Hand-over note after the visit to the toy and hobby distributor

They want a ready-to-fly FPV racing quadcopter: a small four-rotor drone that beginners fly through video goggles, in sports halls and gardens. They already sell the 2.4 GHz handset and the 5.8 GHz goggles, so we supply only the craft, with a 25 mW video link. Volume is 60,000 a year. It is a cheap product, and price will decide repeat orders.

What they need:
- 220 mm class, measured diagonally between rotors. Everything must fit a carton space of 350 x 350 x 70 mm.
- 166 g ready to fly, with battery and blade protection. It carries nothing but its own camera.
- Lift at full throttle of at least 1.8 times its weight.
- 0.09 hours (5.4 minutes) of mixed flying at a mean 41 W. Their charger takes 7.4 V lithium packs.
- The camera view must set from level to at least 25 degrees up, by hand.
- It will hit walls and land in grass. Blades need protection from walls, and a blocked rotor must stop by itself without burning anything.
- Batteries are changed between heats without tools, and must not go in upside down. Motors wear out, so a parent must be able to change one with hand tools and no soldering.
- Lights must show from above and from below in a dim hall.
- Updates come through a Micro-USB B lead whose grip can be 10.6 mm wide and 8.5 mm high. It must plug in with the craft fully assembled.

Our side: we are a plastics moulder with a screwdriver assembly line. The toolroom will accept at most two slides in any one mould. The line has no time to set or adjust anything by hand.

**Design reasoning**

**Lift, current and minutes**

1. **Size the rotors for the real mass.** Motors (21 g), battery (35 g), electronics and mouldings add up to about 187 g, an estimate to be weighed. That is over the 166 g asked, so I size for 187 g: 47 g of lift a rotor in hover, and 94 g at full throttle.

2. **Large, slow propellers.** The rotors stand on a 156 mm square, 220.6 mm across the diagonal. Propellers of 127 mm leave 29 mm between tips. For the same lift, induced power goes as 1/diameter, so 64 mm propellers would need twice as much and cost flying time.

3. **Geared brushed motors.** Full throttle takes 10.6 mN m at 8,200 rpm.
   - An 8.5 x 20 mm coreless motor idles at 62,000 rpm and turns 45,000 at 2 mN m, so it stalls at 2 x 62/17 = 7.3 mN m. It can't drive this propeller directly.
   - Brushless motors could, but each needs a three-phase controller, which a cheap product can't carry.
   - With 11 and 55 teeth (5:1, 85 % efficient) the motor needs 10.6/(5 x 0.85) = 2.5 mN m at 41,000 rpm. At 7.4 V it gives about that speed, with nothing over.

4. **Battery.** Two 500 mAh cells hold 0.5 x 7.4 = 3.7 Wh, and 3.7/41 = 0.09 h. Full throttle draws 10.3 A. The cells allow 25 x 0.5 = 12.5 A.

**Keeping the gears in mesh without adjustment**

5. **One moulding holds both axes.** Separate motor and shaft mounts would add their errors to a module 0.3 mesh that works only from 9.85 to 10.05 mm between centres. The housing, in 30 % glass-filled nylon, seats the motor on two ribs facing the shaft, and a third rib presses it there. Centres are 9.9 mm as moulded, and about 9.86 mm with the ribs loaded (estimate), as the third rib pushes the motor toward the shaft.

6. **Lift path.** Lift runs from the propeller screw through the nylon adapter, the 2 mm stainless shaft, an E-clip and the acetal wheel's hub into the lower bush's flange, then through the housing and its screws into the frame. Two sintered bronze bushes guide the shaft, with 0.4 mm of end float.

7. **Motor heat.** Winding loss is 1.2² x 1.16 = 1.7 W in hover and 2.4² x 1.16 = 6.7 W at full throttle. Propeller wash enters the housing's top, passes the can on both sides and leaves through the cover. Full throttle is still for bursts only. The processor must hold each motor to 2.8 A, stop all four after 0.3 s at that limit, and cut throttle at a reckoned 100 °C.

**An arm that is light and hides its wires**

8. **Moulded truss frame.** A cut carbon plate would be stiffer, but every piece needs machining, and wires would lie open. One nylon moulding gives deck, arms and motor rings. Each arm has a 1.5 mm main bar, a pierced outer web and 1.3 mm struts. At full lift the bar alone, 8.6 mm high where it tapers, sees 0.92 N x 56 mm / 18.5 mm³ = 2.8 MPa. In flight, stiffness decides, not strength. The arms' strength in a wall hit has still to be worked out. A bulkhead and a rib carry the bars through the hull.

9. **Wire ducts.** A 2.9 mm duct beside each bar takes two 1.1 mm motor cores and three 0.5 mm light cores. Five pairs of ribs, with a 2 mm gap in each pair, pinch the thick cores.

**Guarding only the side that meets walls**

10. **Arc guards.** Full rings of 78 mm radius would touch between rotors and use almost four times the rail. Each red nylon guard spans about 93 degrees on three spokes, with its rail's top 11 mm above the propeller hub. Two channel-shaped tongues slide between frame and housing and take two screws.

**Battery changes between heats**

11. **Slide-in pack.** A strap would be lighter but leaves soft cells exposed. A welded ABS case slides in from the tail on to a blade connector. A step along one lower edge refuses it upside down. A spring-loaded acetal latch enters the side by 1.3 mm and travels 2 mm, so the thumb frees it with 0.7 mm to spare.

**Camera, lights and the USB lead**

12. **Tilt.** The camera case turns on two moulded pins between the frame's cheeks. A squeezed O-ring on each side holds the setting, and a tail on the lid stops it at level and at 30 degrees.

13. **Boards.** The flight board sits on four O-rings, which damp the rotor vibration that reaches the gyro. A small board in each pod shines down through the translucent cover. Lamps on the flight board light a red polycarbonate lens under the canopy.

14. **USB.** The frame's tail lip is 4 mm wide but only 0.7 mm high. The socket's axis, about 1.2 mm above the board, then lies some 4.4 mm over the lip, and the grip needs 4.25 mm.

**Making, at 60,000 a year**
- Frame, covers, guards, propellers, adapters, pinions: injection-moulded nylon. The frame has two slides, for the web windows. Adapters are moulded on to their shafts.
- Housings: glass-filled nylon. Wheels and latch: acetal.
- Canopy, lower shell, camera case, battery case: ABS. Lens and visor: polycarbonate.
- Where mould halves shut on each other, most edges lean 3.5 degrees. This replaces slides.
- Feet: pressed silicone. Shafts: turned, knurled and ground. Latch spring: coiled stainless wire. Boards: etched and placed.
- Bought: motors, bushes, clips, O-rings, 44 screws, connectors, cells, protection module, camera, transmitter and switch.

**Assembly and service**
1. Build each drive on the bench: bushes, light board, motor with pinion, shaft, wheel, clip.
2. Press it into its pod from above. Slide in the guard and drive its screws from below.
3. Lay the leads in the ducts. Fit the covers with their feet.
4. Fit battery connector, transmitter and flight board, and plug in the leads.
5. Push the camera up between the cheeks and plug it in. The lower shell, with latch and spring, closes its slots.
6. Fit the canopy with lens and visor, screwed from below through holes in the shell. Then fit propellers and pack.

To change a motor, remove the cover, clip and wheel, unplug the motor and pull it down.

**Check against the brief**

The model that follows doesn't yet have the spokes, cells and motor seats called for here, nor the tongues, screws, battery case and bay sized to suit them. All hold up its release, as does the buyer's answer on mass.
- 220 mm class: met, 220.6 mm.
- 350 x 350 x 70 mm: met, about 312 x 307 x 61 mm over the guards.
- 166 g: missed, about 187 g. The 21 g too many equals all four motors, so no cheap trimming cures it. We must ask the buyer whether a heavier craft will do; at 7.4 V its lift allows 4 x 94/1.8 = 209 g at most.
- Lift 1.8 times weight: 4 x 94/187 = 2.0 at 7.4 V. To be tested at the final mass, as deeper spokes and larger cells lower the ratio and a sagging pack gives less.
- 0.09 h at 41 W: missed once charge is kept for landing. The sum reaches it only by using the full charge, with no reserve. Landing takes charge too, so the pack needs cells of more than 500 mAh, sized from measured flights. They need a larger case and bay, and add mass.
- Their charger: pack voltage met, 7.4 V. The connector's fit is to be tested.
- Radio links, 25 mW video: to be tested with their handset and goggles.
- Camera 25 degrees: met, 30.
- Tool-free, keyed battery: met. Upside down, the case runs into a 1.3 mm ledge in the bay and can rise only 0.3 mm.
- Motor change without soldering: met. We supply spare motors with pinion and plug fitted, in two marked kinds, because the clockwise rotors' motors have their plugs wired the other way round. The wrong kind would turn its rotor backwards.
- Landing in grass: to be tested.
- Blade protection from walls: missed in hard hits. The guards take light touches only. A bump of a few newtons can bend a spoke into the blade, and about 10 N leaves a set (estimates). The spokes must be deeper, sized for a hit at flying speed and tried against a wall. That adds mass and loads tongues and screws harder, so they must be sized for the same hit.
- Blocked rotor stops: to be tested. The firmware is specified but not written.
- Lights: to be tested. Red covers dull other colours.
- USB grip: to be tested. It has about 0.15 mm free over the lip, and it is wider than the canopy's 10 mm port, so it stays outside and the plug's metal end must reach the socket.
- Two slides a mould: met, as none has more than the frame's two.
- No adjustment: to be tested by measuring gear centres on first mouldings with a motor pressed in. The estimated 9.86 mm is only 0.01 mm above the tightest mesh, less than moulding scatter, so the motor seats must first move 0.09 mm outward, to mid-range.
- Cheap product: not costed. Parts, moulds and line time must be priced before release.

Other weak spots: steady full throttle could take a motor near 200 °C without the throttle cut (estimate). The arms are springy, giving about 1.5 mm at the front and 2.1 mm at the rear with 1 N at each rotor (estimate). Flights must show that the control stays steady on them; if it doesn't, the bars must be deeper. The main power transistor runs hot and needs measuring.

design.py (build123d, millimetres) builds the pieces and their assembly, and ends with product, the parts list, where each made piece names the folder of its shop programs. Its other words: bodies: what moves as one, the first standing still; joins: how the copies of a body hold; joints: a tree, each at 0 in the pose drawn; after: joints that move first; holds_by: the pair that keeps a setting, or hand, or load; stops: copies that meet at the end of a range; couples: gears, screws, belts and cables; springs: their two ends; cables: drawn only; order: each copy with the way it comes from, and how far; show: about six seconds of the product at work; comes_out: pulls right out; yearly: how many are made in a year; spec: the ratings, loads, sizes and flows of such a product; aside: pushed off its place meanwhile; drives: what moves each axis; tools: tool points with their payload; balances: it walks, flies, swims or balances. Part 1 of 3:

FILE: design.py
"""FPV racing quadcopter, 220 mm class: nylon truss frame, four geared brushed drives, tilting camera, slide-in 2S pack."""
import functools
import math
from bisect import bisect
from itertools import accumulate

from build123d import *


# ---- Layout: feet on z = 0, nose toward -y, the craft's left toward +x
ROTOR_X = 78                    # the rotors stand on a square of 156
POD_TURN = 31                   # each guard points this far off the cross axis, its motor the opposite way
FRONT_BLADES, REAR_BLADES = 116, 117
DRAFT = 0.6
SHUT_OFF = 3.5                  # the lean of an edge at which one half of a mould shuts on the other
SEAM_Z, PARTING_Z, DECK_Z = 20, 24, 30   # the frame's underside, widest line and deck
WALL = 1.2
SHELL = 1.1
INSIDE_R = 0.6                  # where the ABS walls of lower shell and battery case meet
PLAY = 0.1                      # a side, where moulded faces slide or are pushed together

# ---- Thread-forming screws and their bosses
SCREW_D, PILOT_D, CLEAR_D, BOSS_D, HEAD_ROOM_D = 1.7, 1.35, 1.9, 3.6, 3.7
FINE_D, FINE_PILOT_D, FINE_CLEAR_D = 1.4, 1.1, 1.6
WELL_D = HEAD_ROOM_D + 2        # a post that sinks a screw's head

# ---- Hull: (half width at the parting, half width at the deck, y)
HULL = [(12.9, 12.7, -56), (15.8, 13.8, -44), (19.5, 16.5, -28), (21.5, 20, -15), (25, 24, -6), (28, 27, 5), (28, 27, 22), (22, 21.2, 40), (20.4, 20.2, 61)]
LOBE_X, LOBE_Y, LOBE_R, LOBE_TOP_R = 13.5, 8.5, 22, 17
DECK_FRONT_Y, TAIL_Y = -49, 66
CHEEK_IN, CHEEK_OUT = 11.5, 12.9
CHEEK = [(-71.7, SEAM_Z), (-72, PARTING_Z), (-66, 33), (-60, 34.5), (-50, DECK_Z), (-50, SEAM_Z)]
TAIL_FIN_X = 19.5
TAIL_FIN = [(45, DECK_Z - 1), (45, DECK_Z + 0.6), (56, 35), (58, 35), (60.5, DECK_Z + 0.6), (60.5, DECK_Z - 1)]
SIDE_FIN_PLAN = [(28.4, -2), (30, -12.5)]
SIDE_FIN = [(-11.5, SEAM_Z), (-12, PARTING_Z), (-4.5, 32.5), (-2.7, 32.5), (-2.5, PARTING_Z), (-2.5, SEAM_Z)]
NOSE_VENTS = [(16.2, -34, 98), (13.9, -45.5, 101)]     # x, y, angle
GILL_ANGLES, GILL_R, VENT_SILL_Z = (-60, -51), 18.6, 26
TAIL_VENTS = [(11, 56.4, 8, -14), (17, 51, 5, 90)]     # x, y, length, angle
TAIL_LIP = [(0, 63.2), (TAIL_FIN_X, 58.4)]             # it carries the rear webs across the tail
TAIL_LIP_W, TAIL_LIP_Z = 4, 30.7        # low and wide: the grip of a USB Micro-B plug, 10.6 x 8.5 at most, passes over it
RIB_T, BULKHEAD_Y, DECK_RIB_Y, DECK_RIB_X = 1.4, -23.5, 33, 18  # they carry the main bars through the hull
SPRUE_POST = (0, -25)

# ---- Arms
ARM_AT, ARM_ANGLE = (30, 25.2), 38       # a point of the main bar, and its direction
ARM_START, ARM_END = -20, 61
BAR_W, STRUT_W = 1.5, 1.3
BAR = [(ARM_START, SEAM_Z), (4, SEAM_Z), (14, 21.3), (ARM_END, 23.1), (ARM_END, 29.5), (4, DECK_Z), (ARM_START, DECK_Z)]
DUCT_W, DUCT_WALL, DUCT_H, DUCT_END = 2.9, 1, 4.8, 58.6
DUCT_FLOOR = [(ARM_START, 20.2), (ARM_END, 23.1)]
PINCHES, PINCH_L, PINCH_GAP, PINCH_LEAD_IN = (0, 13, 26, 39, 51), 1, 2, 0.8
STRUT_LOW, STRUT_TOP = 23.4, 28.2
FRONT_WEB = [(12, -66.6), (25.5, -66.6), (66, -84)]
FRONT_WEB_SIDE = [(12, SEAM_Z), (66, SEAM_Z), (66, 27.4), (27, 30), (22, 30), (15, 27.8), (12, 27.8)]
FRONT_WINDOWS = [[(28.4, 22), (38.6, 22), (37.4, 27.4), (28.4, 28.1)], [(42.4, 22), (48.6, 22), (48, 26.6), (41.4, 27.1)], [(52.6, 22), (57.6, 22), (57.2, 25.9), (53.6, 26.2)]]
FRONT_STRUTS = [[(24.6, -66.6), (46.6, -38.6)], [(49, -40.5), (50.4, -77.2)]]
REAR_WEB = [(19.6, 60.2), (26.5, 63.6), (67, 88)]
REAR_WEB_SIDE = [(19, SEAM_Z), (27, SEAM_Z), (67, 21.7), (67, 28.3), (27, 29.6), (19, DECK_Z)]
REAR_WINDOWS = [[(28.8, 22), (36.4, 22.3), (36.4, 27.6), (28.8, 27.9)], [(41, 22.6), (47.8, 22.9), (47, 27.2), (41, 27.4)], [(50.6, 23), (57.2, 23.3), (57.2, 26.9), (51.2, 27.1)]]
REAR_STRUTS = [[(20.9, 47), (43.5, 36)], [(37.6, 70.2), (45, 37)], [(39.6, 71.4), (65.5, 53.2)]]
ROOT_FIN_FROM, ROOT_FIN_TO, ROOT_FIN_Z = -13, -7.5, 32.5
PIP_FROM, PIP_TO, PIP_Z = 1, 3, 31.3

# ---- Pod, in its own frame: +x toward the guard, the motor toward -x
POD_R, POD_NOSE_R, POD_NOSE_X, POD_TOP_Z = 17.2, 13.3, -8.2, 35.5
POD_BORE_D, CRESCENT_X = 31.4, -11.1
COVER_SCREW_R, COVER_SCREW_ANGLES = 12.2, (0, 120, 240)
GUARD_SCREWS, WELL_RUN = [(10, 5.8), (10, -5.8)], 2.6
LUG_W, LUG_T, SPIGOT_H = 5.4, 1.8, 0.6
PEG_D, PEG_TIGHT, CUP_H = 3.5, 0.06, 1.3              # the housing's three pegs are pressed into cups on the lugs
TONGUE_Z, TONGUE_T, TONGUE_W, TONGUE_X = 26, 1.5, 7, 7.8
FLANGE_T, FLANGE_RISE = 1.2, [(TONGUE_X + 0.4, 29), (13.5, 33.3)]   # each tongue is a channel
BELL_R, BELL_LOW_Z, BELL_TOP_Z, BELL_ROUND = 15.5, 33.5, 41, 2.2
BELL_SLOTS, BELL_SLOT_W, BELL_SLOT_R, BELL_SILL_Z = 12, 1.5, 12.2, 36.2
BELL_HOLES, BELL_HOLE_D, BELL_ARCH_W, BELL_ARCH_Z = 6, 2.5, 1.3, 39.5
INLET_R, INLET_ANGLE, INLET = 9.6, 149, (3.8, 2)
DISH_R, SHAFT_WELL_R = 6.6, 4
COVER_R, COVER_NOSE_R, COVER_LOW_Z, COVER_TAPER, COVER_T = 15.9, 12.2, 12.8, 18, 1
FOOT_H, FOOT_TOP_D, FOOT_TIP_D = 6, 8.6, 5.4
FOOT_NECK_D, FOOT_BARB_D = 4, 5

# ---- Rotor drive
MODULE, PINION_TEETH, GEAR_TEETH, SHIFT, BACKLASH = 0.3, 11, 55, 0.35, 0.06
RATIO = GEAR_TEETH / PINION_TEETH
MOTOR_X = -MODULE * (PINION_TEETH + GEAR_TEETH) / 2       # the seat gives 0.04 under the can; the mesh runs from 9.85 to 10.05 between centres
MOTOR_D, MOTOR_L, MOTOR_SHAFT_D, MOTOR_Z = 8.5, 20, 1, 18.5      # coreless motor, size 8520
MOTOR_SEAT_Z, CHIMNEY_W, CHIMNEY_WALL, CHIMNEY_ANGLE = 23.5, 9, 1.1, 13        # a closed sleeve, with a way for air and leads on each side of the can
DATUM_ANGLE, MOTOR_RIB_W = 35, 1.2               # two ribs on the shaft's side set the gear centres; a third presses the can against them
DATUM_WEB_ANGLE = 32                             # a web from the bearing tube backs each of the two
MOTOR_TIGHT, SEAT_SHIFT = 0.1, 0.06              # the ribs' circle lies toward the shaft, so that the third rib takes the interference
MOTOR_STOP_X, MOTOR_STOP_GAP = (-15, -12.6), 0.3
COVER_VENTS, COVER_VENT = [(-12.4, 2.3), (-11.2, 4.7)], (7, 1.4)
PINION_Z, PINION_H = 14.5, 3.4
GEAR_Z, GEAR_H, GEAR_HUB_D, GEAR_HOLES, GEAR_HOLE_D, GEAR_HOLE_R = 14.8, 2.5, 4.2, 6, 2.6, 4.6
SHAFT_D, SHAFT_Z, SHAFT_L = 2, 13.2, 28.5
SHAFT_FLAT, GEAR_PLAY = 0.3, 0.02       # the wheel slides on to a flat, up to its shoulder
CLIP_D, CLIP_T, CLIP_GROOVE_D, CLIP_PLAY = 4, 0.4, 1.5, 0.05      # DIN 6799 E-clip under the wheel
SHAFT_END_D, SHAFT_STEP = 1.8, 0.2      # the knurled end, on which the adapter is moulded
NECK_D, NECK_Z, NECK_L = 1.5, 40, 0.8   # a groove in that end, which carries the lift
BUSH_D, BUSH_L, BUSH_FLANGE_D, BUSH_FLANGE_T, BUSH_PLAY, BUSH_TIGHT = 4, 2.4, 5, 0.6, 0.04, 0.04
TUBE_D, TUBE_LOW_Z, TUBE_TOP_Z = 6.2, 23.5, 36.6
END_FLOAT = 0.2                 # at each bush; the flat's shoulder and the moulded-on adapter set it
GEAR_HUB_TOP_Z = TUBE_LOW_Z - BUSH_FLANGE_T - END_FLOAT
ADAPTER_Z = TUBE_TOP_Z + BUSH_FLANGE_T + END_FLOAT
ADAPTER_D, ADAPTER_COLLAR_H, ADAPTER_H, SEAT_D, SEAT_FLATS = 5.2, 5, 9, 4.2, 3.2

# ---- LED board, level under the bearing tube with its parts facing the cover
LED_BOARD = [(-3, 2.7), (-3, 13.2), (7, 13.2), (8.4, 11.8), (8.4, 9.2), (6.8, 7.6), (6.8, -13.2), (-1.6, -13.2), (-1.6, -2.7), (2.7, -2.7), (2.7, 2.7)]
LED_BOARD_T, LED_BOARD_ROUND, LED_SCREW_ANGLE, LED_AT = 0.8, 0.5, 60, (0.8, 11.2)
LED_BOARD_Z = TUBE_LOW_Z - LED_BOARD_T
LED_PAD_X, MOTOR_PAD_YS, LED_PAD_YS = 4.8, {1: 6.8, -1: 3.2}, {1: -0.1, 0: -2.9, -1: -5.7}      # the arm's five cores
MOTOR_SOCKET_AT = (-0.1, 6.3)

# ---- Propeller: (radius, leading edge y, trailing edge y, leading edge z, trailing edge z, thickness)
PROP_R, HUB_D, HUB_TOP_Z, RECESS_D, RECESS_Z, HUB_NECK_D = 63.5, 11, 50, 8, 47.5, 6.6
BLADE_ROOT = [(2, 4.4, -4.6, 49.5, 49.2, 1.3), (15, 5, -15, 49.6, 44, 1.3)]
BLADE = [BLADE_ROOT[1], (31, 5.9, -11.6, 49.7, 44.9, 1.2), (47, 6.4, -8.2, 49.9, 46, 1.1), (PROP_R + 1, 6.4, -5, 50, 47.3, 0.95)]
BLADE_EDGE, CAMBER, TIP_ROUND = 0.65, 0.045, 3.5

# ---- Guard, in the pod's frame: its spokes are springs, which give in a bump and take a set from about 10 N on the rail
COLLAR_R, COLLAR_T, COLLAR_TOP_Z, COLLAR_ANGLE = 17.3, 1.1, 36.1, 57
SPOKE_ANGLE, SPOKE_W, SPOKE_ROOT_H, SPOKE_H, KNEE_R = 46.5, 1.7, 3.6, 2.4, 69.8
RAIL_R, RAIL_W, RAIL_H, RAIL_TOP_Z, RAIL_CORNER = 78, 3.3, 2.5, 61, 6.5
GROOVE_W, GROOVE_DEPTH, GROOVES = 1.1, 1.2, [(-34, -13), (-12, 12), (13, 34)]
GUSSET_R, FORK_Y, FORK_T = 27, 6.6, 1.3

# ---- Canopy: (y, half width, top z, fullness)
CANOPY = [(-62, 10.5, 36.6, 4), (-46, 12, 38.2, 3.8), (-30, 14.6, 39.8, 3.4), (-17, 18.4, 41, 3.1), (-6, 25, 42, 3), (4, 28.6, 42.5, 3), (14, 27.4, 42.4, 2.8), (28, 22.2, 41.4, 2.6), (43, 17.6, 39.6, 3)]
DOME = [(-39.8, 5, 39.9, 3), (-33, 7.8, 42.8, 2.5), (-23, 9.8, 46.2, 2.5), (-10, 11, 47.2, 2.5), (6, 10.8, 47, 2.5), (21, 9.8, 45.2, 2.4), (37, 6, 39.4, 2.3)]
DOME_BASE_Z = 35.5
COAMING = [(0, -41), (5.4, -41), (10.2, -27), (13.8, -9), (11.8, 4), (11.4, 22), (12.6, 30)]
COAMING_W, COAMING_H = 1.4, 1.3
RIM = [(0, -58.2), (5.2, -58.2), (7.6, -54.6), (10, -44.3), (12.2, -33), (15.4, -21.5), (17.4, -14.6), (22.4, -7.8), (26.2, -0.6), (27.2, 4), (25.6, 11), (22.8, 18)]
RIM_W, RIM_H = 1.4, 0.6
FLANK_SCOOP, SCOOP_Z = [(10.9, -46), (13, -46), (13, -51), (10.5, -51), (10.3, -49)], 34
HOOD_EDGE, HOOD_EDGE_Z = [(0, -26), (3.6, -24.5), (7.5, -16), (11.6, -14.5)], 47.5
COCKPIT = [(2.8, -35), (5.8, -25), (6.4, -13)]          # the opening under the visor
NOSE_WINDOW = [(0, -57), (4.4, -57), (6.4, -54), (8.8, -44), (11, -33), (14.2, -21.4), (14.8, -16.6), (13.4, -17.6), (11.3, -27), (6.3, -42.2), (0, -42.2)]
SIDE_WINDOW = [(16.5, -14.8), (21.9, -7.4), (26, 3), (23.6, 12), (19.6, 18), (18.6, -1)]
COCKPIT_WINDOW = [(11, -16), (12.6, -9), (11.2, -0.5), (10.4, -0.5), (10.6, -9)]
HOOD_VENT = [(7.2, 9), (6.2, 18), (2.6, 27)]
LENS_PLAN = [(0, -58.5), (7, -58.5), (9.6, -44), (12.4, -33), (17.4, -17), (23.4, -7), (27.4, 3), (25.4, 14), (20, 21), (0, 21)]
LENS_GAP, LENS_T = 0.15, 1.2
LENS_SCREWS, LENS_PAD_Z, LENS_PAD_T = [(0, -5), (0, 9)], 41.3, 1.3
CANOPY_SCREWS = [(x * s, y) for x, y in ((9.6, -19), (19.2, 25.6)) for s in (1, -1)]
CAMERA_NOTCH_Z = 33.2

# ---- Camera, in its own frame: pivot on x, the lens along +z
PIVOT_Y, PIVOT_Z, TILT = -60.5, 24.5, 30
CAM_W, CAM_H, CAM_FRONT, CAM_SEAM, CAM_BACK, CAM_ROUND = 21.6, 16, 8.5, -4.4, -6.2, 1.6
CAM_RING_D, CAM_RING_H, LENS_D, GLASS_D = 14.5, 0.8, 10, 7.6
PIN_D, O_RING, RING_HUB_D, RING_HUB_H = 3, 1, 7, 0.45  # a friction ring lies round each hub, squeezed a fifth
SENSOR_W, SENSOR_BACK = 12, -1
CAM_SCREW_X, CAM_LEAD, CAM_LEAD_W = 8.1, (4.8, 5.2), 2.2
CAM_TAIL_W, CAM_TAIL_ROOT, CAM_TAIL_T, CAM_TAIL_END = 6.4, 2.8, 1.4, -13.5
CAM_TAIL_TOP = DECK_Z - WALL - PIVOT_Z

# ---- Lower shell, bay and latch
PAN_Z, PAN_LEAN, PAN_FRONT_Y, PAN_REAR_Y = 16.2, 2.2, -49.5, 42
BAY_W, BAY_Z, BAY_FRONT_Y, RAIL_Z = 31.4, 10.7, -10.2, 24
GUIDE_YS, GUIDE_L = (-2, 21, 36), 8     # ribs that centre the pack
KEY_W, KEY_H, LEAD_IN = 1.4, 1.5, 0.8   # a step along the pack's right lower edge lets it in one way up only
SHELL_SCREWS = [(x * s, y) for x, y in ((9, -45.5), (19.6, 32)) for s in (1, -1)]
KEEL_X, KEEL_END_Y = (11.6, 13.3), -34
KEEL = [(PIVOT_Y - 2.2, SEAM_Z), (PIVOT_Y - 2.2, 18.2), (-52, 15.2), (-43, 15.2), (KEEL_END_Y, PAN_Z + 0.2), (KEEL_END_Y, SEAM_Z)]
LATCH_Y, LATCH_W, LATCH_H, LATCH_TRAVEL, LATCH_BITE, BOLT_W = 11.5, 7.4, 3.8, 2, 1.3, 3.4
LATCH_X, LATCH_L, LATCH_SPRING_X, LATCH_ABUT_X = 17, 10.5, 22, 30.5
THUMB_X, THUMB_L, THUMB_W, THUMB_Z, RIDGE_H, RIDGE_W = 22, 5, 5.4, 13, 0.5, 1
SPRING_D, SPRING_WIRE, SPRING_FREE, SPRING_COILS = 2.8, 0.35, 12, 10      # 3 N shut, 5 N open

# ---- Battery
PACK_W, PACK_L, PACK_H, PACK_WALL, PACK_SEAM = 31, 54, 17.8, 1.05, 12.2   # over cells and tape, 1.5 is left for swelling
PACK_Y, PACK_NOSE, PACK_VENT = -10, 2, (8, 1.2)
PULL_TAB_W, PULL_TAB_L, PULL_TAB_T = 18, 5, 1.6
PACK_GATE_X = 10                # on the front face, which stays clear of the bay
CELL = (25, 40, 7)              # pouch cell, size 702540
CELL_Y = 12.2
PLUG_W, PLUG_H, PLUG_L, PLUG_FLANGE_W, PLUG_FLANGE_T, BLADE_PITCH = 11, 5, 5.5, 13.4, 1.2, 3.2
PLUG_Z, PLUG_BACK, GATHER = BAY_Z + PACK_SEAM, 4.6, 0.5
HOOK_W, HOOK_T, HOOK_BARB, HOOK_RAMP = 2.4, 1.1, 0.6, 1.6

# ---- Flight board and transmitter
BOARD_W, BOARD_FRONT_Y, BOARD_REAR_Y, BOARD_ROUND, BOARD_Z, BOARD_T = 34, -11.5, 41.2, 3, 32.9, 1
BOARD_SCREWS = [(x, y) for x in (14, -14) for y in (-8.5, 31.5)]
BOARD_RING_D, BOARD_RING_GAP = 2.5, 0.8                # O-rings under the board, squeezed a fifth
SHOULDER_D, BOARD_HOLE_D, SHOULDER_THREAD = 2.4, 2.6, 3
ARM_SOCKET_X, ARM_SOCKET_YS = 13.1, (4.8, 19.5)
BATTERY_SOCKET_AT, VIDEO_SOCKET_AT = (-3.7, -6.8), (7.2, -8)
USB_X, SWITCH_X, SWITCH_Y, PORT_TOP_Z = -5.5, 5.2, 39.6, 37.4
SWITCH, LEVER_W, LEVER_L, SWITCH_TRAVEL = (9, 3.6, 3.5), 1.5, 2, 2      # slide switch, C&K JS102011SAQN
WIRE_SLOT_X, WIRE_SLOT, AERIAL_AT = 21.9, (10.4, 4), (4.5, 30.5)
LEAD_HOLE_AT, LEAD_HOLE, SUPPLY_WAY_X, CAMERA_WAY_X = (0.4, -19.5), (13, 4.6), -2.8, 4.2      # each hole passes its plug
CAMERA_LOOP = [(-43.5, 20.5), (-34, 27)]               # y, z of the dip and the crest in the camera lead's slack
VTX, VTX_Y, TAPE_T = (13, 17, 3), -35.5, 0.8


# ---------------------------------------------------------------- Sketches and features that several pieces share
def polar(r, angle):
    return (r * math.cos(math.radians(angle)), r * math.sin(math.radians(angle)))


def leaning(height):
    """How far a shut-off's edge leans over that height."""
    return height * math.tan(math.radians(SHUT_OFF))


def mirrored(half):
    """A closed outline from its half at x >= 0."""
    return [*half, *((-x, y) for x, y in reversed(half) if x)]


def flipped(points):
    return [(-x, y) for x, y in points]


def outline(points, radius=0):
    corners = [b for a, b, c in zip([points[-1], *points], points, [*points[1:], points[0]])
               if abs((b[0] - a[0]) * (c[1] - b[1]) - (b[1] - a[1]) * (c[0] - b[0])) > 1e-9]
    area = sum(a[0] * b[1] - a[1] * b[0] for a, b in zip(corners, [*corners[1:], corners[0]]))
    with BuildSketch() as sketch:
        Polygon(*(corners if area > 0 else corners[::-1]), align=None)
        if radius:
            fillet(sketch.vertices(), radius)
    return sketch.sketch


def rectangle(x0, x1, y0, y1, radius=0):
    return outline([(x0, y0), (x1, y0), (x1, y1), (x0, y1)], radius)


def band(points, width):
    """A strip of that width along a line, mitred at its bends."""
    line = [Vector(*p) for p in points]
    normals = [(b - a).normalized().cross(Vector(0, 0, 1)) for a, b in zip(line, line[1:])]
    mitres = [(m + n) / (1 + m.dot(n)) for m, n in zip([normals[0], *normals], [*normals, normals[-1]])]
    left, right = ([(p.X + side * m.X, p.Y + side * m.Y) for p, m in zip(line, mitres)] for side in (width / 2, -width / 2))
    return outline(left + right[::-1])


def oblong(at, length, width, angle=0):
    with BuildSketch() as sketch:
        with Locations(at):
            SlotOverall(length, width, rotation=angle)
    return sketch.sketch


def egg(big, small):
    """The pod's plan: a circle round the rotor, and a smaller one toward the motor."""
    angle = math.degrees(math.acos((big - small) / POD_NOSE_X))
    (bx, by), (sx, sy) = polar(big, angle), polar(small, angle)
    with BuildSketch() as sketch:
        with BuildLine():
            ThreePointArc((bx, -by), (big, 0), (bx, by))
            Line((bx, by), (POD_NOSE_X + sx, sy))
            ThreePointArc((POD_NOSE_X + sx, sy), (POD_NOSE_X - small, 0), (POD_NOSE_X + sx, -sy))
            Line((POD_NOSE_X + sx, -sy), (bx, -by))
        make_face()
    return sketch.sketch


def pad(sketch, z0, z1, draft=DRAFT, mode=Mode.ADD):
    """Extrudes a sketch from z0 to z1, up or down, narrowing by the draft."""
    start = Plane((0, 0, z0), x_dir=(1, 0, 0), z_dir=(0, 0, 1)) * sketch
    faces = start.faces() if z1 > z0 else [-face for face in start.faces()]
    return extrude(faces, amount=abs(z1 - z0), dir=(0, 0, 1 if z1 > z0 else -1), taper=draft, mode=mode)


def tub(sketch, z0, z1, radius):
    """A pad whose far edges are rounded: the skin of a case, or its room."""
    with BuildPart() as block:
        pad(sketch, z0, z1)
        fillet(block.faces().sort_by(Axis.Z)[-1 if z1 > z0 else 0].edges(), radius)
    return block.part


def posts(places, d, z0, z1, draft=DRAFT, mode=Mode.ADD):
    """Round bosses or holes, d across at z0 and narrowing toward z1."""
    small = d - 2 * abs(z1 - z0) * math.tan(math.radians(draft))
    low, high = (d, small) if z1 > z0 else (small, d)
    with Locations(*[(x, y, (z0 + z1) / 2) for x, y in places]):
        if draft:
            Cone(low / 2, high / 2, abs(z1 - z0), mode=mode)
        else:
            Cylinder(d / 2, abs(z1 - z0), mode=mode)


def bores(places, d, z0, z1, draft=0):
    posts(places, d, z0, z1, draft, Mode.SUBTRACT)


def lead_in(places, d, z, way, size=0.3):
    """Chamfers the mouth of a bore that runs from z upward (1) or downward (-1)."""
    bores(places, d + 2 * size, z, z + way * (size + 0.1), 45)


def pilots(places, z, depth, d=PILOT_D, draft=0):
    """Holes for thread-forming screws, upward from z, or downward if depth is negative."""
    bores(places, d, z, z + depth, draft)
    lead_in(places, d, z, math.copysign(1, depth), 0.2)


def turned(profile, at=(0, 0), mode=Mode.ADD):
    """Revolves a sketch in (radius, z) about an upright axis."""
    return revolve(Pos(*at) * (Plane.XZ * profile), Axis((*at, 0), (0, 0, 1)), mode=mode)


def along_x(sketch, x0, x1, mode=Mode.ADD):
    """Extrudes a sketch in (y, z)."""
    return extrude(Plane.YZ.offset(x0) * sketch, amount=x1 - x0, dir=(1, 0, 0), mode=mode)


def along_y(sketch, y0, y1, mode=Mode.ADD):
    """Extrudes a sketch in (x, z)."""
    return extrude(Plane.XZ.offset(-y0) * sketch, amount=y1 - y0, dir=(0, 1, 0), mode=mode)


def web(sketch, low, top):
    """An upright web of the frame, drafted both ways from the parting."""
    pad(sketch, PARTING_Z, top)
    pad(sketch, PARTING_Z, low)


def arch(y, half, top, power, base):
    """One section of a sculpted cover: a superellipse over base, leaning in by the draft."""
    high, lean = top - base, math.tan(math.radians(2.5)) * (top - base)
    turns = [k * math.pi / 400 for k in range(401)]
    rise = [abs(math.sin(t)) ** (2 / power) if 0 < k < 400 else 0 for k, t in enumerate(turns)]
    fine = [Vector((half - lean * r) * math.copysign(abs(math.cos(t)) ** (2 / power), math.cos(t)), y, base + high * r) for t, r in zip(turns, rise)]
    run = [0, *accumulate((b - a).length for a, b in zip(fine, fine[1:]))]
    spots = [(bisect(run, s := run[-1] * k / 16) - 1, s) for k in range(1, 16)]
    points = [fine[0], *(fine[i] + (fine[i + 1] - fine[i]) * ((s - run[i]) / (run[i + 1] - run[i])) for i, s in spots), fine[-1]]
    ways = [Vector(-lean, 0, way * high).normalized() * (run[-1] / 16) for way in (1, -1)]
    return Wire([Edge.make_spline(points, ways, parameters=list(range(17)), scale=False), Edge.make_line(fine[-1], fine[0])])


def faired(rows, count):
    """Rows at even steps, on curves that pass through the given ones and never overshoot them."""
    steps = [b[0] - a[0] for a, b in zip(rows, rows[1:])]
    rates = [[(v - u) / h for u, v in zip(a, b)] for a, b, h in zip(rows, rows[1:], steps)]
    slopes = [rates[0], *([2 * p * q / (p + q) if p * q > 0 else 0 for p, q in zip(a, b)] for a, b in zip(rates, rates[1:])), rates[-1]]
    out = []
    for i in range(count):
        y = rows[0][0] + i * sum(steps) / (count - 1)
        k = min(bisect([r[0] for r in rows], y), len(steps)) - 1
        t, h = (y - rows[k][0]) / steps[k], steps[k]
        out.append([(1 + 2 * t) * (1 - t) ** 2 * a + t * (1 - t) ** 2 * h * p + t * t * (3 - 2 * t) * b + t * t * (t - 1) * h * q
                    for a, b, p, q in zip(rows[k], rows[k + 1], slopes[k], slopes[k + 1])])
    return out


def sculpted(rows, base, inset, front, rear):
    """A smooth body along y, inset from its skin; front and rear move its ends inward."""
    rows = faired([(rows[0][0] + front, *rows[0][1:]), *rows[1:-1], (rows[-1][0] - rear, *rows[-1][1:])], 14)
    near = [(rows[max(k - 1, 0)], rows[min(k + 1, len(rows) - 1)]) for k in range(len(rows))]
    thick = [[inset * math.hypot(1, (b[i] - a[i]) / (b[0] - a[0])) for i in (1, 2)] for a, b in near]
    return Solid.make_loft([arch(y, half - side, top - crown, power, base) for (y, half, top, power), (side, crown) in zip(rows, thick)])


def gear_outline(teeth, shift):
    """Involute spur teeth, 20 degrees, with one tooth on +x."""
    pitch, pressure = MODULE * teeth / 2, math.radians(20)
    base, tip, root = pitch * math.cos(pressure), pitch + MODULE * (1 + shift), pitch - MODULE * (1.25 - shift)
    involute = lambda r: math.tan(a := math.acos(min(base / r, 1))) - a
    thick = MODULE * (math.pi / 2 + 2 * shift * math.tan(pressure)) - BACKLASH * (shift < 0)
    half = lambda r: math.degrees(thick / 2 / pitch + involute(pitch) - involute(r))
    radii, step = (root, (root + tip) / 2, tip), 360 / teeth
    with BuildSketch() as sketch:
        with BuildLine():
            for k in range(teeth):
                rising, falling = ([polar(r, k * step + side * half(r)) for r in radii] for side in (-1, 1))
                ThreePointArc(*rising)
                Line(rising[2], falling[2])
                ThreePointArc(*falling[::-1])
                Line(falling[0], polar(root, (k + 1) * step - half(root)))
        make_face()
    return sketch.sketch


# ---------------------------------------------------------------- Frame
CORNERS = [(1, -1), (-1, -1), (1, 1), (-1, 1)]        # front left, front right, rear left, rear right
COVER_SCREWS = [polar(COVER_SCREW_R, a) for a in COVER_SCREW_ANGLES]
LED_SCREW = [polar(COVER_SCREW_R, LED_SCREW_ANGLE)]
CUP_Z = SEAM_Z + LUG_T + CUP_H
DECK_UNDER_Z = DECK_Z - WALL
PAN_FLOOR_Z = PAN_Z + WALL


def pod_place(sx, sy):
    return Location((sx * ROTOR_X, sy * ROTOR_X, 0), (0, 0, math.degrees(math.atan2(sy * polar(1, POD_TURN)[1], sx * polar(1, POD_TURN)[0]))))


def four_ways(shape):
    """A feature of the rear left arm, on all four arms."""
    pair = [shape, shape.mirror(Plane.YZ)]
    return pair + [s.mirror(Plane.XZ) for s in pair]


ARM_PLACE = Location((*ARM_AT, 0), (0, 0, ARM_ANGLE))
DUCT_MID = BAR_W / 2 + DUCT_W / 2
DUCT_SLOPE = (DUCT_FLOOR[1][1] - DUCT_FLOOR[0][1]) / (ARM_END - ARM_START)


def duct_floor(s):
    return DUCT_FLOOR[0][1] + DUCT_SLOPE * (s - ARM_START)


def hull_plan(column, inset, past=0, tail=0):
    half = [(row[column] - inset, row[2]) for row in HULL]
    return mirrored([(half[0][0], half[0][1] - past), *half[1:-1], (half[-1][0] - tail, half[-1][1] + past)])


@functools.cache
def hull_body(inset=0):
    """The centre body with its side lobes; inset, the room under the deck, open below and at both ends, whose sides lean in at the tail."""
    low, lean, side = (SEAM_Z - 1, -0.07, inset * 1.1) if inset else (SEAM_Z, 0.07, 0)
    with BuildSketch() as lobe:
        with BuildLine():
            Polyline((LOBE_TOP_R - inset / 4, DECK_Z - inset), (0, DECK_Z - inset), (0, low), (LOBE_R - side - lean, low), (LOBE_R - side, PARTING_Z))
            RadiusArc((LOBE_R - side, PARTING_Z), (LOBE_TOP_R - inset / 4, DECK_Z - inset), -(7 - inset))
        make_face()
    with BuildPart() as hull:
        levels = [(low, 0, side + lean, -0.07, 0), (PARTING_Z, 0, side, 0, 0), (DECK_Z - inset, 1, side * 0.85, -0.1, leaning(DECK_UNDER_Z - PARTING_Z) if inset else 0)]
        loft([Plane.XY.offset(z) * outline(hull_plan(column, by, 1 if inset else past, tail)) for z, column, by, past, tail in levels], ruled=True)
        for x in (LOBE_X, -LOBE_X):
            turned(lobe.sketch, (x, LOBE_Y))
    return hull.part


@functools.cache
def main_bar():
    """The rear left arm's main bar with the wire duct beside it."""
    with BuildPart() as duct:
        web(rectangle(ARM_START, ARM_END, 0, DUCT_MID + DUCT_W / 2 + DUCT_WALL), SEAM_Z, DECK_Z)
        along_y(outline([*DUCT_FLOOR, *((s, z + DUCT_H) for s, z in DUCT_FLOOR[::-1])]), -1, 6, Mode.INTERSECT)
    with BuildPart() as bar:
        web(rectangle(ARM_START, ARM_END, -BAR_W / 2, BAR_W / 2), SEAM_Z, DECK_Z)
        along_y(outline(BAR), -2, 2, Mode.INTERSECT)
        add(duct.part)
    return bar.part.moved(ARM_PLACE)


@functools.cache
def before_duct_end():
    """All that lies short of the duct's leaning end, in the pod's ring."""
    with BuildPart() as block:
        pad(rectangle(ARM_START - 2, DUCT_END, -POD_R, POD_R), SEAM_Z - 1, DECK_Z, SHUT_OFF)
    return block.part


@functools.cache
def duct_room():
    with BuildPart() as room:
        pad(rectangle(ARM_START, ARM_END - 1, DUCT_MID - DUCT_W / 2 - 0.04, DUCT_MID + DUCT_W / 2), SEAM_Z - 1, DECK_Z)
        ends = (ARM_START - 1, ARM_END + 3)
        along_y(outline([*((s, SEAM_Z - 2) for s in ends), *((s, duct_floor(s) + DUCT_H - DUCT_WALL) for s in ends[::-1])]), -1, 6, Mode.INTERSECT)
        add(before_duct_end(), mode=Mode.INTERSECT)
    return room.part.moved(ARM_PLACE)


@functools.cache
def duct_ribs():
    """Pairs of ribs that pinch the two motor cores side by side, with the three thin cores shut in above them."""
    wall, tip = DUCT_W / 2 + 0.3, PINCH_GAP / 2
    half = [(wall, 0.1), (tip + 0.02, PINCH_LEAD_IN + 0.3), (tip - 0.02, DUCT_H - DUCT_WALL / 2), (wall, DUCT_H - DUCT_WALL / 2)]
    with BuildPart() as ribs:
        for s in PINCHES:
            for side in (half, flipped(half)):
                along_x(Pos(DUCT_MID, duct_floor(s)) * outline(side), s, s + PINCH_L)
    return ribs.part.moved(ARM_PLACE)


def truss(line, side, windows, struts):
    """An arm's pierced outer web and the struts that tie it to the main bar."""
    with BuildPart() as arm:
        web(band(line, BAR_W), SEAM_Z, DECK_Z)
        along_y(outline(side), -ROTOR_X - POD_R, ROTOR_X + POD_R, Mode.INTERSECT)
        for window in windows:
            along_y(outline(window, 0.4), -ROTOR_X - POD_R, ROTOR_X + POD_R, Mode.SUBTRACT)
        for strut in struts:
            web(band(strut, STRUT_W), STRUT_LOW, STRUT_TOP)
    return arm.part


def fin(plan, side, low):
    """A thin upright plate, from its plan and its side view."""
    with BuildPart() as plate:
        if low < PARTING_Z:
            web(plan, low, POD_TOP_Z + 1)
        else:
            pad(plan, low, POD_TOP_Z + 1)
        along_x(outline(side), 0, ROTOR_X, Mode.INTERSECT)
    return plate.part


@functools.cache
def pod_body():
    with BuildPart() as pod:
        pad(egg(POD_R, POD_NOSE_R), PARTING_Z, POD_TOP_Z, 1.2)
        pad(egg(POD_R, POD_NOSE_R), PARTING_Z, SEAM_Z, 3)
        fillet(pod.faces().sort_by(Axis.Z)[-1].edges(), 0.6)
        fillet(pod.faces().sort_by(Axis.Z)[0].edges(), 0.8)
    return pod.part


@functools.cache
def pod_bore():
    """The seat of the motor housing, and the notch for the guard's tongues."""
    reach = GUARD_SCREWS[0][1] + TONGUE_W / 2 + 0.25
    with BuildPart() as bore:
        posts([(0, 0)], POD_BORE_D + 0.02, POD_TOP_Z + 1, SEAM_Z)
        posts([(0, 0)], POD_BORE_D + 0.8, POD_TOP_Z + 0.1, POD_TOP_Z - 0.4, 45)
        pad(rectangle(0, POD_R + 0.6, -reach, reach), POD_TOP_Z + 1, TONGUE_Z)
    return bore.part


@functools.cache
def pod_crescent():
    """The hollow under the pod's shoulder, where the leads come in."""
    with BuildPart() as crescent:
        pad(egg(POD_R - 1.25, POD_NOSE_R - 1.25), SEAM_Z - 1, POD_TOP_Z - WALL, 1)
        pad(rectangle(-2 * POD_R, CRESCENT_X, -POD_R, POD_R), SEAM_Z - 1, POD_TOP_Z, SHUT_OFF, Mode.INTERSECT)
    return crescent.part


@functools.cache
def pod_lugs():
    """Three lugs for the cover's screws and two posts for the guard's."""
    reach = POD_BORE_D / 2 + 0.4
    with BuildPart() as lugs:
        for angle in COVER_SCREW_ANGLES:
            pad(oblong(polar(reach, angle), 2 * (reach - COVER_SCREW_R) + LUG_W, LUG_W, angle), SEAM_Z, CUP_Z, 2)
        for x, y in GUARD_SCREWS:
            pad(oblong((x + 4, y), 8 + WELL_D, WELL_D), SEAM_Z, TONGUE_Z)
        pad(rectangle(COVER_SCREW_R - 2, reach, -4, 4), SEAM_Z, CUP_Z, 2)
        posts([(0, 0)], 2 * reach, SEAM_Z, TONGUE_Z, 0, Mode.INTERSECT)
    return lugs.part


def guard_wells(more=0):
    return [oblong((x + WELL_RUN / 2, y), HEAD_ROOM_D + WELL_RUN + 2 * more, HEAD_ROOM_D + 2 * more) for x, y in GUARD_SCREWS]


@functools.cache
def pod_screw_holes():
    with BuildPart() as holes:
        posts(COVER_SCREWS + GUARD_SCREWS, CLEAR_D, SEAM_Z, TONGUE_Z, 0)
        posts(COVER_SCREWS, BOSS_D, SEAM_Z, SEAM_Z + SPIGOT_H, 3)
        posts(COVER_SCREWS, PEG_D - PEG_TIGHT, SEAM_Z + LUG_T, CUP_Z, 0)
        posts(COVER_SCREWS, PEG_D + 0.4, CUP_Z, CUP_Z - 0.3, 45)
        for well in guard_wells():
            pad(well, SEAM_Z, TONGUE_Z - WALL)
    return holes.part


@functools.cache
def camera_room():
    """The gap between the cheeks, with a lead-in for the friction rings, and the slots for the camera's pins."""
    with BuildPart() as room:
        pad(rectangle(-CHEEK_IN - 0.08, CHEEK_IN + 0.08, CHEEK[0][0] - 2, DECK_FRONT_Y), SEAM_Z - 1, POD_TOP_Z, 0.55)
        along_y(outline(mirrored([(CHEEK_IN + 0.6, SEAM_Z - 0.1), (CHEEK_IN - 0.1, SEAM_Z + 1)])), PIVOT_Y - RING_HUB_D / 2 - O_RING, PIVOT_Y + RING_HUB_D / 2 + O_RING)
        with BuildSketch() as slot:
            with Locations((PIVOT_Y, PIVOT_Z)):
                Circle(PIN_D / 2 + PLAY)
            add(outline([(PIVOT_Y + s * (PIN_D / 2 + w), z) for s, w, z in ((-1, 2 * PLAY, SEAM_Z - 1), (1, 2 * PLAY, SEAM_Z - 1), (1, PLAY, PIVOT_Z), (-1, PLAY, PIVOT_Z))]))
        along_x(slot.sketch, -CHEEK_OUT - 0.1, CHEEK_OUT + 0.1)
    return room.part


@functools.cache
def hull_vents():
    """Vents in the nose's flanks and gills in the lobes."""
    with BuildPart() as vents:
        for s in (1, -1):
            for x, y, angle in NOSE_VENTS:
                pad(oblong((s * x, y), 5, 1.7, s * angle), DECK_Z + 1, VENT_SILL_Z)
            for angle in GILL_ANGLES:
                x, y = polar(GILL_R, angle)
                pad(oblong((s * (LOBE_X + x), LOBE_Y + y), 4.6, 1.4, s * angle), DECK_Z + 1, VENT_SILL_Z)
            pad(oblong((s * (LOBE_X + LOBE_R - 2.2), LOBE_Y), 7, 1.8, 90), DECK_Z + 1, VENT_SILL_Z)
    return vents.part


HOOK_Y, BARB_Z = PACK_Y - PLUG_BACK - PLAY, PLUG_Z - PLUG_H / 2 - PLAY
HOOK_Z = BARB_Z - HOOK_RAMP


def hook_front(top):
    """The hook seen along y: it widens toward its root."""
    return outline(mirrored([(HOOK_W / 2, HOOK_Z), (HOOK_W / 2 + leaning(top - HOOK_Z), top)]))


@functools.cache
def hook_window():
    """The room over the barb of the hook that holds the battery's connector."""
    top, back = DECK_Z + 0.5, HOOK_Y + 1.3
    with BuildPart() as window:
        along_y(hook_front(top), HOOK_Y - 1, back + 1)
        along_x(outline([(HOOK_Y, BARB_Z), (back, BARB_Z), (back + leaning(top - BARB_Z), top), (HOOK_Y - 0.1, top)]), -HOOK_W, HOOK_W, Mode.INTERSECT)
    return window.part


def make_frame():
    with BuildPart() as frame:
        add(hull_body())
        pad(outline(mirrored([(18, HULL[-1][2] - 1), (18, HULL[-1][2] + 0.4), (0, TAIL_Y)])), DECK_UNDER_Z, DECK_Z)
        root_fin = fin(ARM_PLACE * rectangle(ROOT_FIN_FROM, ROOT_FIN_TO, -0.6, 0.6), [(0, DECK_Z - 1), (0, ROOT_FIN_Z), (19, ROOT_FIN_Z), (21, DECK_Z - 1)], DECK_Z - 1)
        with BuildPart(mode=Mode.PRIVATE) as pip:
            pad(ARM_PLACE * rectangle(PIP_FROM, PIP_TO, -0.6, 0.6), DECK_Z - 0.5, PIP_Z, 3)
        left = [truss(FRONT_WEB, FRONT_WEB_SIDE, FRONT_WINDOWS, FRONT_STRUTS),
                truss(REAR_WEB, REAR_WEB_SIDE, REAR_WINDOWS, REAR_STRUTS),
                fin(rectangle(CHEEK_IN - 0.3, CHEEK_OUT + 0.05, CHEEK[1][0] - 1, CHEEK[-1][0]), CHEEK, SEAM_Z),
                fin(band(SIDE_FIN_PLAN, WALL), SIDE_FIN, SEAM_Z),
                fin(rectangle(TAIL_FIN_X - 0.6, TAIL_FIN_X + 0.6, TAIL_FIN[0][0], TAIL_FIN[-1][0]), TAIL_FIN, DECK_Z - 1),
                root_fin.mirror(Plane.XZ), pip.part.mirror(Plane.XZ)]
        add(left + [s.mirror(Plane.YZ) for s in left])
        add(four_ways(main_bar()))
        pad(band(flipped(TAIL_LIP[:0:-1]) + TAIL_LIP, TAIL_LIP_W), DECK_Z - 0.5, TAIL_LIP_Z)
        places = [pod_place(*corner) for corner in CORNERS]
        add([pod_body().moved(p) for p in places])
        # hollows
        add(hull_body(WALL), mode=Mode.SUBTRACT)
        add(camera_room(), mode=Mode.SUBTRACT)
        add(four_ways(duct_room()), mode=Mode.SUBTRACT)
        add(four_ways(duct_ribs()))
        for hollow in (pod_bore(), pod_crescent()):
            add([hollow.moved(p) for p in places], mode=Mode.SUBTRACT)
        add([pod_lugs().moved(p) for p in places])
        add([pod_screw_holes().moved(p) for p in places], mode=Mode.SUBTRACT)
        add(hull_vents(), mode=Mode.SUBTRACT)
        # under the deck: the bulkhead between the front arms, and bosses for the lower shell, tied to the hull's sides
        with BuildPart():
            pad(rectangle(-LOBE_R, LOBE_R, BULKHEAD_Y - RIB_T / 2, BULKHEAD_Y + RIB_T / 2), DECK_UNDER_Z, SEAM_Z)
            for x, y in SHELL_SCREWS:
                pad(rectangle(x, x + math.copysign(8, x), y - WALL / 2, y + WALL / 2), DECK_UNDER_Z, SEAM_Z + 0.4)
            add(hull_body(WALL / 2), mode=Mode.INTERSECT)
        posts(SHELL_SCREWS, BOSS_D + 0.2, DECK_UNDER_Z, SEAM_Z)
        posts([SPRUE_POST], BOSS_D + 0.2, DECK_UNDER_Z, HOOK_Z)
        pilots(SHELL_SCREWS, SEAM_Z, 6)
        # the connector's bracket and hook
        groove_y = BAY_FRONT_Y - 2.4
        for s in (1, -1):
            pad(rectangle(s * (PLUG_W / 2 + 0.1), s * (PLUG_FLANGE_W / 2 + 1.3), groove_y - 1.9, groove_y + 1.9), DECK_UNDER_Z, BARB_Z + 3 * PLAY)
        pad(rectangle(-PLUG_FLANGE_W / 2 - 0.16, PLUG_FLANGE_W / 2 + 0.16, groove_y - PLUG_FLANGE_T / 2 - 0.16, groove_y + PLUG_FLANGE_T / 2 + 0.16), SEAM_Z, PLUG_Z + PLUG_H / 2 + PLAY, mode=Mode.SUBTRACT)
        with BuildPart():
            pad(rectangle(-HOOK_W, HOOK_W, HOOK_Y - HOOK_T - 0.1, HOOK_Y + 1), DECK_UNDER_Z, HOOK_Z)
            along_y(hook_front(DECK_UNDER_Z), HOOK_Y - 2, HOOK_Y + 2, Mode.INTERSECT)
            along_x(outline([(HOOK_Y - 2, DECK_Z), (HOOK_Y + HOOK_BARB, DECK_Z), (HOOK_Y + HOOK_BARB, BARB_Z - 0.3), (HOOK_Y - 0.2, HOOK_Z), (HOOK_Y - 2, HOOK_Z)]), -HOOK_W, HOOK_W, Mode.INTERSECT)
        add(hook_window(), mode=Mode.SUBTRACT)
        # ribs that keep the latch level: over its spring, across its front and over both its arms
        slot_x = WIRE_SLOT_X - WIRE_SLOT[1] / 2, WIRE_SLOT_X + WIRE_SLOT[1] / 2
        for x0, x1, y0, y1 in ((LATCH_X + 0.6, LATCH_ABUT_X - 0.4, -0.55, 0.55), (slot_x[0] - 1.2, slot_x[0] - 0.1, -LATCH_W / 2, LATCH_W / 2),
                               *((slot_x[1] + 0.4, LATCH_ABUT_X - 1.5, s * (LATCH_W / 2 - 1.5), s * (LATCH_W / 2 - 0.4)) for s in (1, -1))):
            pad(rectangle(x0, x1, LATCH_Y + y0, LATCH_Y + y1), DECK_UNDER_Z, PAN_FLOOR_Z + LATCH_H + 0.15)
        # on the deck: the rib between the rear arms, bosses for the board, ways for the leads
        pad(rectangle(-DECK_RIB_X, DECK_RIB_X, DECK_RIB_Y - RIB_T / 2, DECK_RIB_Y + RIB_T / 2), DECK_Z, BOARD_Z - BOARD_RING_GAP - 0.1)
        posts(BOARD_SCREWS, BOSS_D + 0.8, DECK_Z, BOARD_Z - BOARD_RING_GAP)
        pilots(BOARD_SCREWS, BOARD_Z - BOARD_RING_GAP, -4, FINE_PILOT_D)
        bores(CANOPY_SCREWS, CLEAR_D, DECK_Z, DECK_UNDER_Z)
        ways = [oblong((s * WIRE_SLOT_X, y), *WIRE_SLOT, 90) for s in (1, -1) for y in ARM_SOCKET_YS] + [oblong(LEAD_HOLE_AT, *LEAD_HOLE)]
        for way in ways + [oblong((s * x, y), length, 1.8, s * angle) for x, y, length, angle in TAIL_VENTS for s in (1, -1)]:
            pad(way, DECK_Z, DECK_UNDER_Z, 0, Mode.SUBTRACT)
    return frame.part


# ---------------------------------------------------------------- Pod
@functools.cache
def bell_body(inset=0):
    """The housing's dome."""
    low, top = BELL_LOW_Z - bool(inset), BELL_TOP_Z - inset
    lean = leaning(top - low) if inset else 0.35
    with BuildSketch() as profile:
        add(outline([(0, low), (BELL_R - inset, low), (BELL_R - lean - inset, top), (DISH_R + inset * 0.3, top),
                     (SHAFT_WELL_R + inset, top - 1.5 + inset * 0.4), (SHAFT_WELL_R - 0.1 + inset, TUBE_TOP_Z - inset), (0, TUBE_TOP_Z - inset)]))
        fillet(profile.vertices().group_by(Axis.Y)[-1].sort_by(Axis.X)[-1], BELL_ROUND - inset)
    with BuildPart() as bell:
        turned(profile.sketch)
    return bell.part


def arc_slot(radius, angle, half, width):
    with BuildSketch() as sketch:
        SlotArc(Edge.make_circle(radius, start_angle=angle - half, end_angle=angle + half), width)
    return sketch.sketch


@functools.cache
def bell_slots():
    """Slots, joined in pairs by arches, and two inlets over the motor's air ways."""
    with BuildPart() as slots:
        for k in range(BELL_SLOTS):
            angle = (k + 0.5) * 360 / BELL_SLOTS
            pad(oblong(polar(BELL_SLOT_R + 3, angle), 6, BELL_SLOT_W, angle), BELL_TOP_Z + 0.5, BELL_SILL_Z)
        for k in range(BELL_HOLES):
            pad(arc_slot(BELL_SLOT_R + BELL_SLOT_W / 2 + 0.1, (k + 0.5) * 360 / BELL_HOLES, 180 / BELL_SLOTS - 1, BELL_ARCH_W), BELL_TOP_Z + 0.5, BELL_ARCH_Z, 2)
        for angle in (INLET_ANGLE, -INLET_ANGLE):
            pad(oblong(polar(INLET_R, angle), *INLET, angle), BELL_TOP_Z + 0.5, BELL_ARCH_Z, 2)
    return slots.part

def motor_room():
    """The inside of the motor's sleeve, less its three ribs."""
    ceiling, seat = BELL_TOP_Z - SHELL, [(MOTOR_X + SEAT_SHIFT, 0)]
    with BuildPart() as room:
        pad(arc_slot(-MOTOR_X, 180, CHIMNEY_ANGLE, CHIMNEY_W), MOTOR_SEAT_Z, ceiling + 0.6)
        for angle in (DATUM_ANGLE, -DATUM_ANGLE, 180):
            x, y = polar(MOTOR_D, angle)
            pad(band([(MOTOR_X + 0.39 * x, 0.39 * y), (MOTOR_X + x, y)], MOTOR_RIB_W), ceiling + 1, MOTOR_SEAT_Z - 0.1, mode=Mode.SUBTRACT)
        posts(seat, MOTOR_D - MOTOR_TIGHT, MOTOR_SEAT_Z, MOTOR_Z + MOTOR_L, 0)
        posts(seat, MOTOR_D + 0.25, MOTOR_SEAT_Z, MOTOR_SEAT_Z + 1, 15)
    return room.part


def make_motor_housing():
    ceiling, pitch, peg_z = BELL_TOP_Z - SHELL, 360 / BELL_HOLES, CUP_Z + 0.2
    with BuildPart() as inside:
        posts([(0, 0)], TUBE_D + 0.2, TUBE_TOP_Z - 0.5, TUBE_LOW_Z)
        pad(arc_slot(-MOTOR_X, 180, CHIMNEY_ANGLE, CHIMNEY_W + 2 * CHIMNEY_WALL), ceiling + 0.5, MOTOR_SEAT_Z, 1)
        for angle in (DATUM_WEB_ANGLE, -DATUM_WEB_ANGLE):
            pad(band([(0, 0), polar(MOTOR_X, angle)], WALL), TUBE_TOP_Z - 0.5, TUBE_LOW_Z + 0.5)
        posts(COVER_SCREWS, BOSS_D + 0.6, ceiling + 0.5, peg_z)
        posts(COVER_SCREWS, PEG_D, peg_z, SEAM_Z + LUG_T, 0)
        posts(LED_SCREW, BOSS_D + 0.6, ceiling + 0.5, TUBE_LOW_Z, 2)
        posts(GUARD_SCREWS, BOSS_D + 0.1, ceiling + 0.5, TONGUE_Z + TONGUE_T)
        for angle in (*COVER_SCREW_ANGLES, LED_SCREW_ANGLE):              # webs from the bosses to the skirt
            pad(band([polar(COVER_SCREW_R, angle), polar(BELL_R - SHELL / 2, angle)], 2.6), ceiling + 0.5, BELL_LOW_Z + 0.3)
        add(motor_room(), mode=Mode.SUBTRACT)
        turned(outline([(0, SEAM_Z), (BELL_R - 0.25, SEAM_Z), (BELL_R - 0.1, BELL_LOW_Z + 1), (BELL_R - 0.6, ceiling - 0.8), (BELL_R - 1.8, ceiling + 0.3), (DISH_R + 0.2, ceiling + 0.3),
                        (SHAFT_WELL_R + 0.5, ceiling - 1), (SHAFT_WELL_R + 0.5, TUBE_TOP_Z - 0.6), (0, TUBE_TOP_Z - 0.6)]), mode=Mode.INTERSECT)
    with BuildPart() as housing:
        add(bell_body())
        add(bell_body(SHELL), mode=Mode.SUBTRACT)
        bores([(MOTOR_X, 0)], MOTOR_D + 0.3, BELL_LOW_Z, MOTOR_Z + MOTOR_L, DRAFT)      # room for the can in the skirt
        add(inside.part)
        add(bell_slots(), mode=Mode.SUBTRACT)
        bores([polar(COVER_SCREW_R, k * pitch) for k in range(BELL_HOLES)], BELL_HOLE_D, BELL_TOP_Z, ceiling - 0.1)
        bores(COVER_SCREWS + LED_SCREW, BELL_HOLE_D, ceiling, BELL_LOW_Z - 3, 2)
        # seats of the bushes, and the screws' pilots
        bores([(0, 0)], BUSH_D - 0.8, TUBE_LOW_Z, TUBE_TOP_Z, DRAFT)
        for z, way in ((TUBE_LOW_Z, 1), (TUBE_TOP_Z, -1)):
            bores([(0, 0)], BUSH_D - BUSH_TIGHT, z, z + way * (BUSH_L + 0.2))
            lead_in([(0, 0)], BUSH_D - BUSH_TIGHT, z, way, 0.2)
        pilots(COVER_SCREWS, SEAM_Z + LUG_T, 6, PILOT_D + 0.1, DRAFT)
        pilots(GUARD_SCREWS, TONGUE_Z + TONGUE_T, 6, PILOT_D + 0.1, DRAFT)
        pilots(LED_SCREW, TUBE_LOW_Z, 5.5, FINE_PILOT_D + 0.1, DRAFT)
    return housing.part


@functools.cache
def cover_body(inset=0):
    """The cover's bowl, with the sump that carries the foot and three scallops for the screws."""
    side, top = inset * 1.06, SEAM_Z
    with BuildPart() as bowl:
        pad(egg(COVER_R - side, COVER_NOSE_R - side), top, COVER_LOW_Z + inset, COVER_TAPER)
        fillet(bowl.faces().sort_by(Axis.Z)[0].edges(), 1.8 - inset)
        posts([(0, 0)], FOOT_TOP_D + 2.6 - 2 * inset, COVER_LOW_Z + inset, FOOT_H + inset, 10.5)
        for angle in COVER_SCREW_ANGLES:
            pad(oblong(polar(COVER_SCREW_R + 4, angle), 8 + HEAD_ROOM_D + 0.1 + 2 * inset, HEAD_ROOM_D + 0.1 + 2 * inset, angle), COVER_LOW_Z - 0.5, top - WALL + 2 * inset, mode=Mode.SUBTRACT)
    return bowl.part


def make_motor_cover():
    with BuildPart() as cover:
        add(cover_body())
        add(cover_body(COVER_T), mode=Mode.SUBTRACT)
        posts(COVER_SCREWS, BOSS_D - 0.15, SEAM_Z, SEAM_Z + SPIGOT_H, 10)
        bores(COVER_SCREWS, CLEAR_D, SEAM_Z - WALL, SEAM_Z + SPIGOT_H)
        bores([(0, 0)], FOOT_NECK_D, FOOT_H, FOOT_H + COVER_T)
        # a post that keeps the motor in its seat, and the way out for its cooling air
        pad(rectangle(*MOTOR_STOP_X, -WALL / 2, WALL / 2), COVER_LOW_Z + COVER_T, MOTOR_Z - MOTOR_STOP_GAP)
        for x, y in COVER_VENTS:
            for s in (1, -1):
                pad(oblong((x, s * y), *COVER_VENT), COVER_LOW_Z, COVER_LOW_Z + COVER_T, 0, Mode.SUBTRACT)
    return cover.part


def make_foot():
    neck, barb_z = FOOT_NECK_D / 2, FOOT_H + COVER_T
    with BuildSketch() as profile:
        add(outline([(0, 0), (FOOT_TIP_D / 2, 0), (FOOT_TOP_D / 2, FOOT_H), (neck, FOOT_H), (neck, barb_z), (FOOT_BARB_D / 2, barb_z),
                     (FOOT_BARB_D / 2, barb_z + 0.4), (neck - 0.4, barb_z + 2), (0, barb_z + 2)]))
        fillet(profile.vertices().group_by(Axis.Y)[0].sort_by(Axis.X)[-1], 0.8)
    with BuildPart() as foot:
        turned(profile.sketch)
    return foot.part


# ---------------------------------------------------------------- Guard
SPOKE_Z = COLLAR_TOP_Z - SPOKE_H
RISER_Z = RAIL_TOP_Z - RAIL_CORNER


@functools.cache
def guard_under(top):
    """All that lies under the guard's upper (True) or lower face, as a body of revolution."""
    far = RAIL_R + 60
    line = [(KNEE_R - 2.3, COLLAR_TOP_Z), (RAIL_R - RAIL_W, RAIL_TOP_Z)] if top else [(KNEE_R, SPOKE_Z), (RAIL_R, RAIL_TOP_Z - 0.6), (RAIL_R + 0.02, RAIL_TOP_Z)]
    root = [(COLLAR_R + 0.5, COLLAR_TOP_Z)] if top else [(COLLAR_R + 0.5, TONGUE_Z + 1), (COLLAR_R + 2.2, TONGUE_Z + 4.4), (GUSSET_R, COLLAR_TOP_Z - SPOKE_ROOT_H)]
    with BuildSketch() as profile:
        add(outline([(COLLAR_R + 0.5, 0), *root, *line, (far, RAIL_TOP_Z), (far, 0)]))
        fillet(profile.vertices().sort_by_distance((*line[0], 0))[0], 5 if top else 7.5)
    with BuildPart() as under:
        turned(profile.sketch)
    return under.part


def spoke_front(outer):
    """A spoke seen along its length; the outer ones round over into the rail."""
    under, half = RAIL_TOP_Z - RAIL_H, lambda z: SPOKE_W / 2 + (z - SPOKE_Z) * math.tan(math.radians(DRAFT))
    inner = [(-10, RAIL_TOP_Z), (-10, under), (-half(under), under), (-half(TONGUE_Z), TONGUE_Z), (half(TONGUE_Z), TONGUE_Z)]
    with BuildSketch() as front:
        add(outline(inner + ([(half(RAIL_TOP_Z), RAIL_TOP_Z)] if outer else [(half(under), under), (10, under), (10, RAIL_TOP_Z)])))
        fillet([v for v in front.vertices() if abs(v.X) < 2 and abs(v.Y - under) < 0.01], RAIL_CORNER - 2 if outer else 3)
        if outer:
            fillet(front.vertices().group_by(Axis.Y)[-1].sort_by(Axis.X)[-1], RAIL_CORNER)
    return front.sketch


@functools.cache
def collar_room():
    with BuildPart() as room:
        posts([(0, 0)], 2 * COLLAR_R + 0.22, COLLAR_TOP_Z, TONGUE_Z)
    return room.part


@functools.cache
def collar_sector():
    """The part of the ring that the collar takes; its ends lean in toward the tongues."""
    with BuildPart() as sector:
        pad(outline([(8, 0), polar(COLLAR_R, -COLLAR_ANGLE), polar(25, -COLLAR_ANGLE), (40, 0), polar(25, COLLAR_ANGLE), polar(COLLAR_R, COLLAR_ANGLE)]), COLLAR_TOP_Z, TONGUE_Z, 8)
    return sector.part
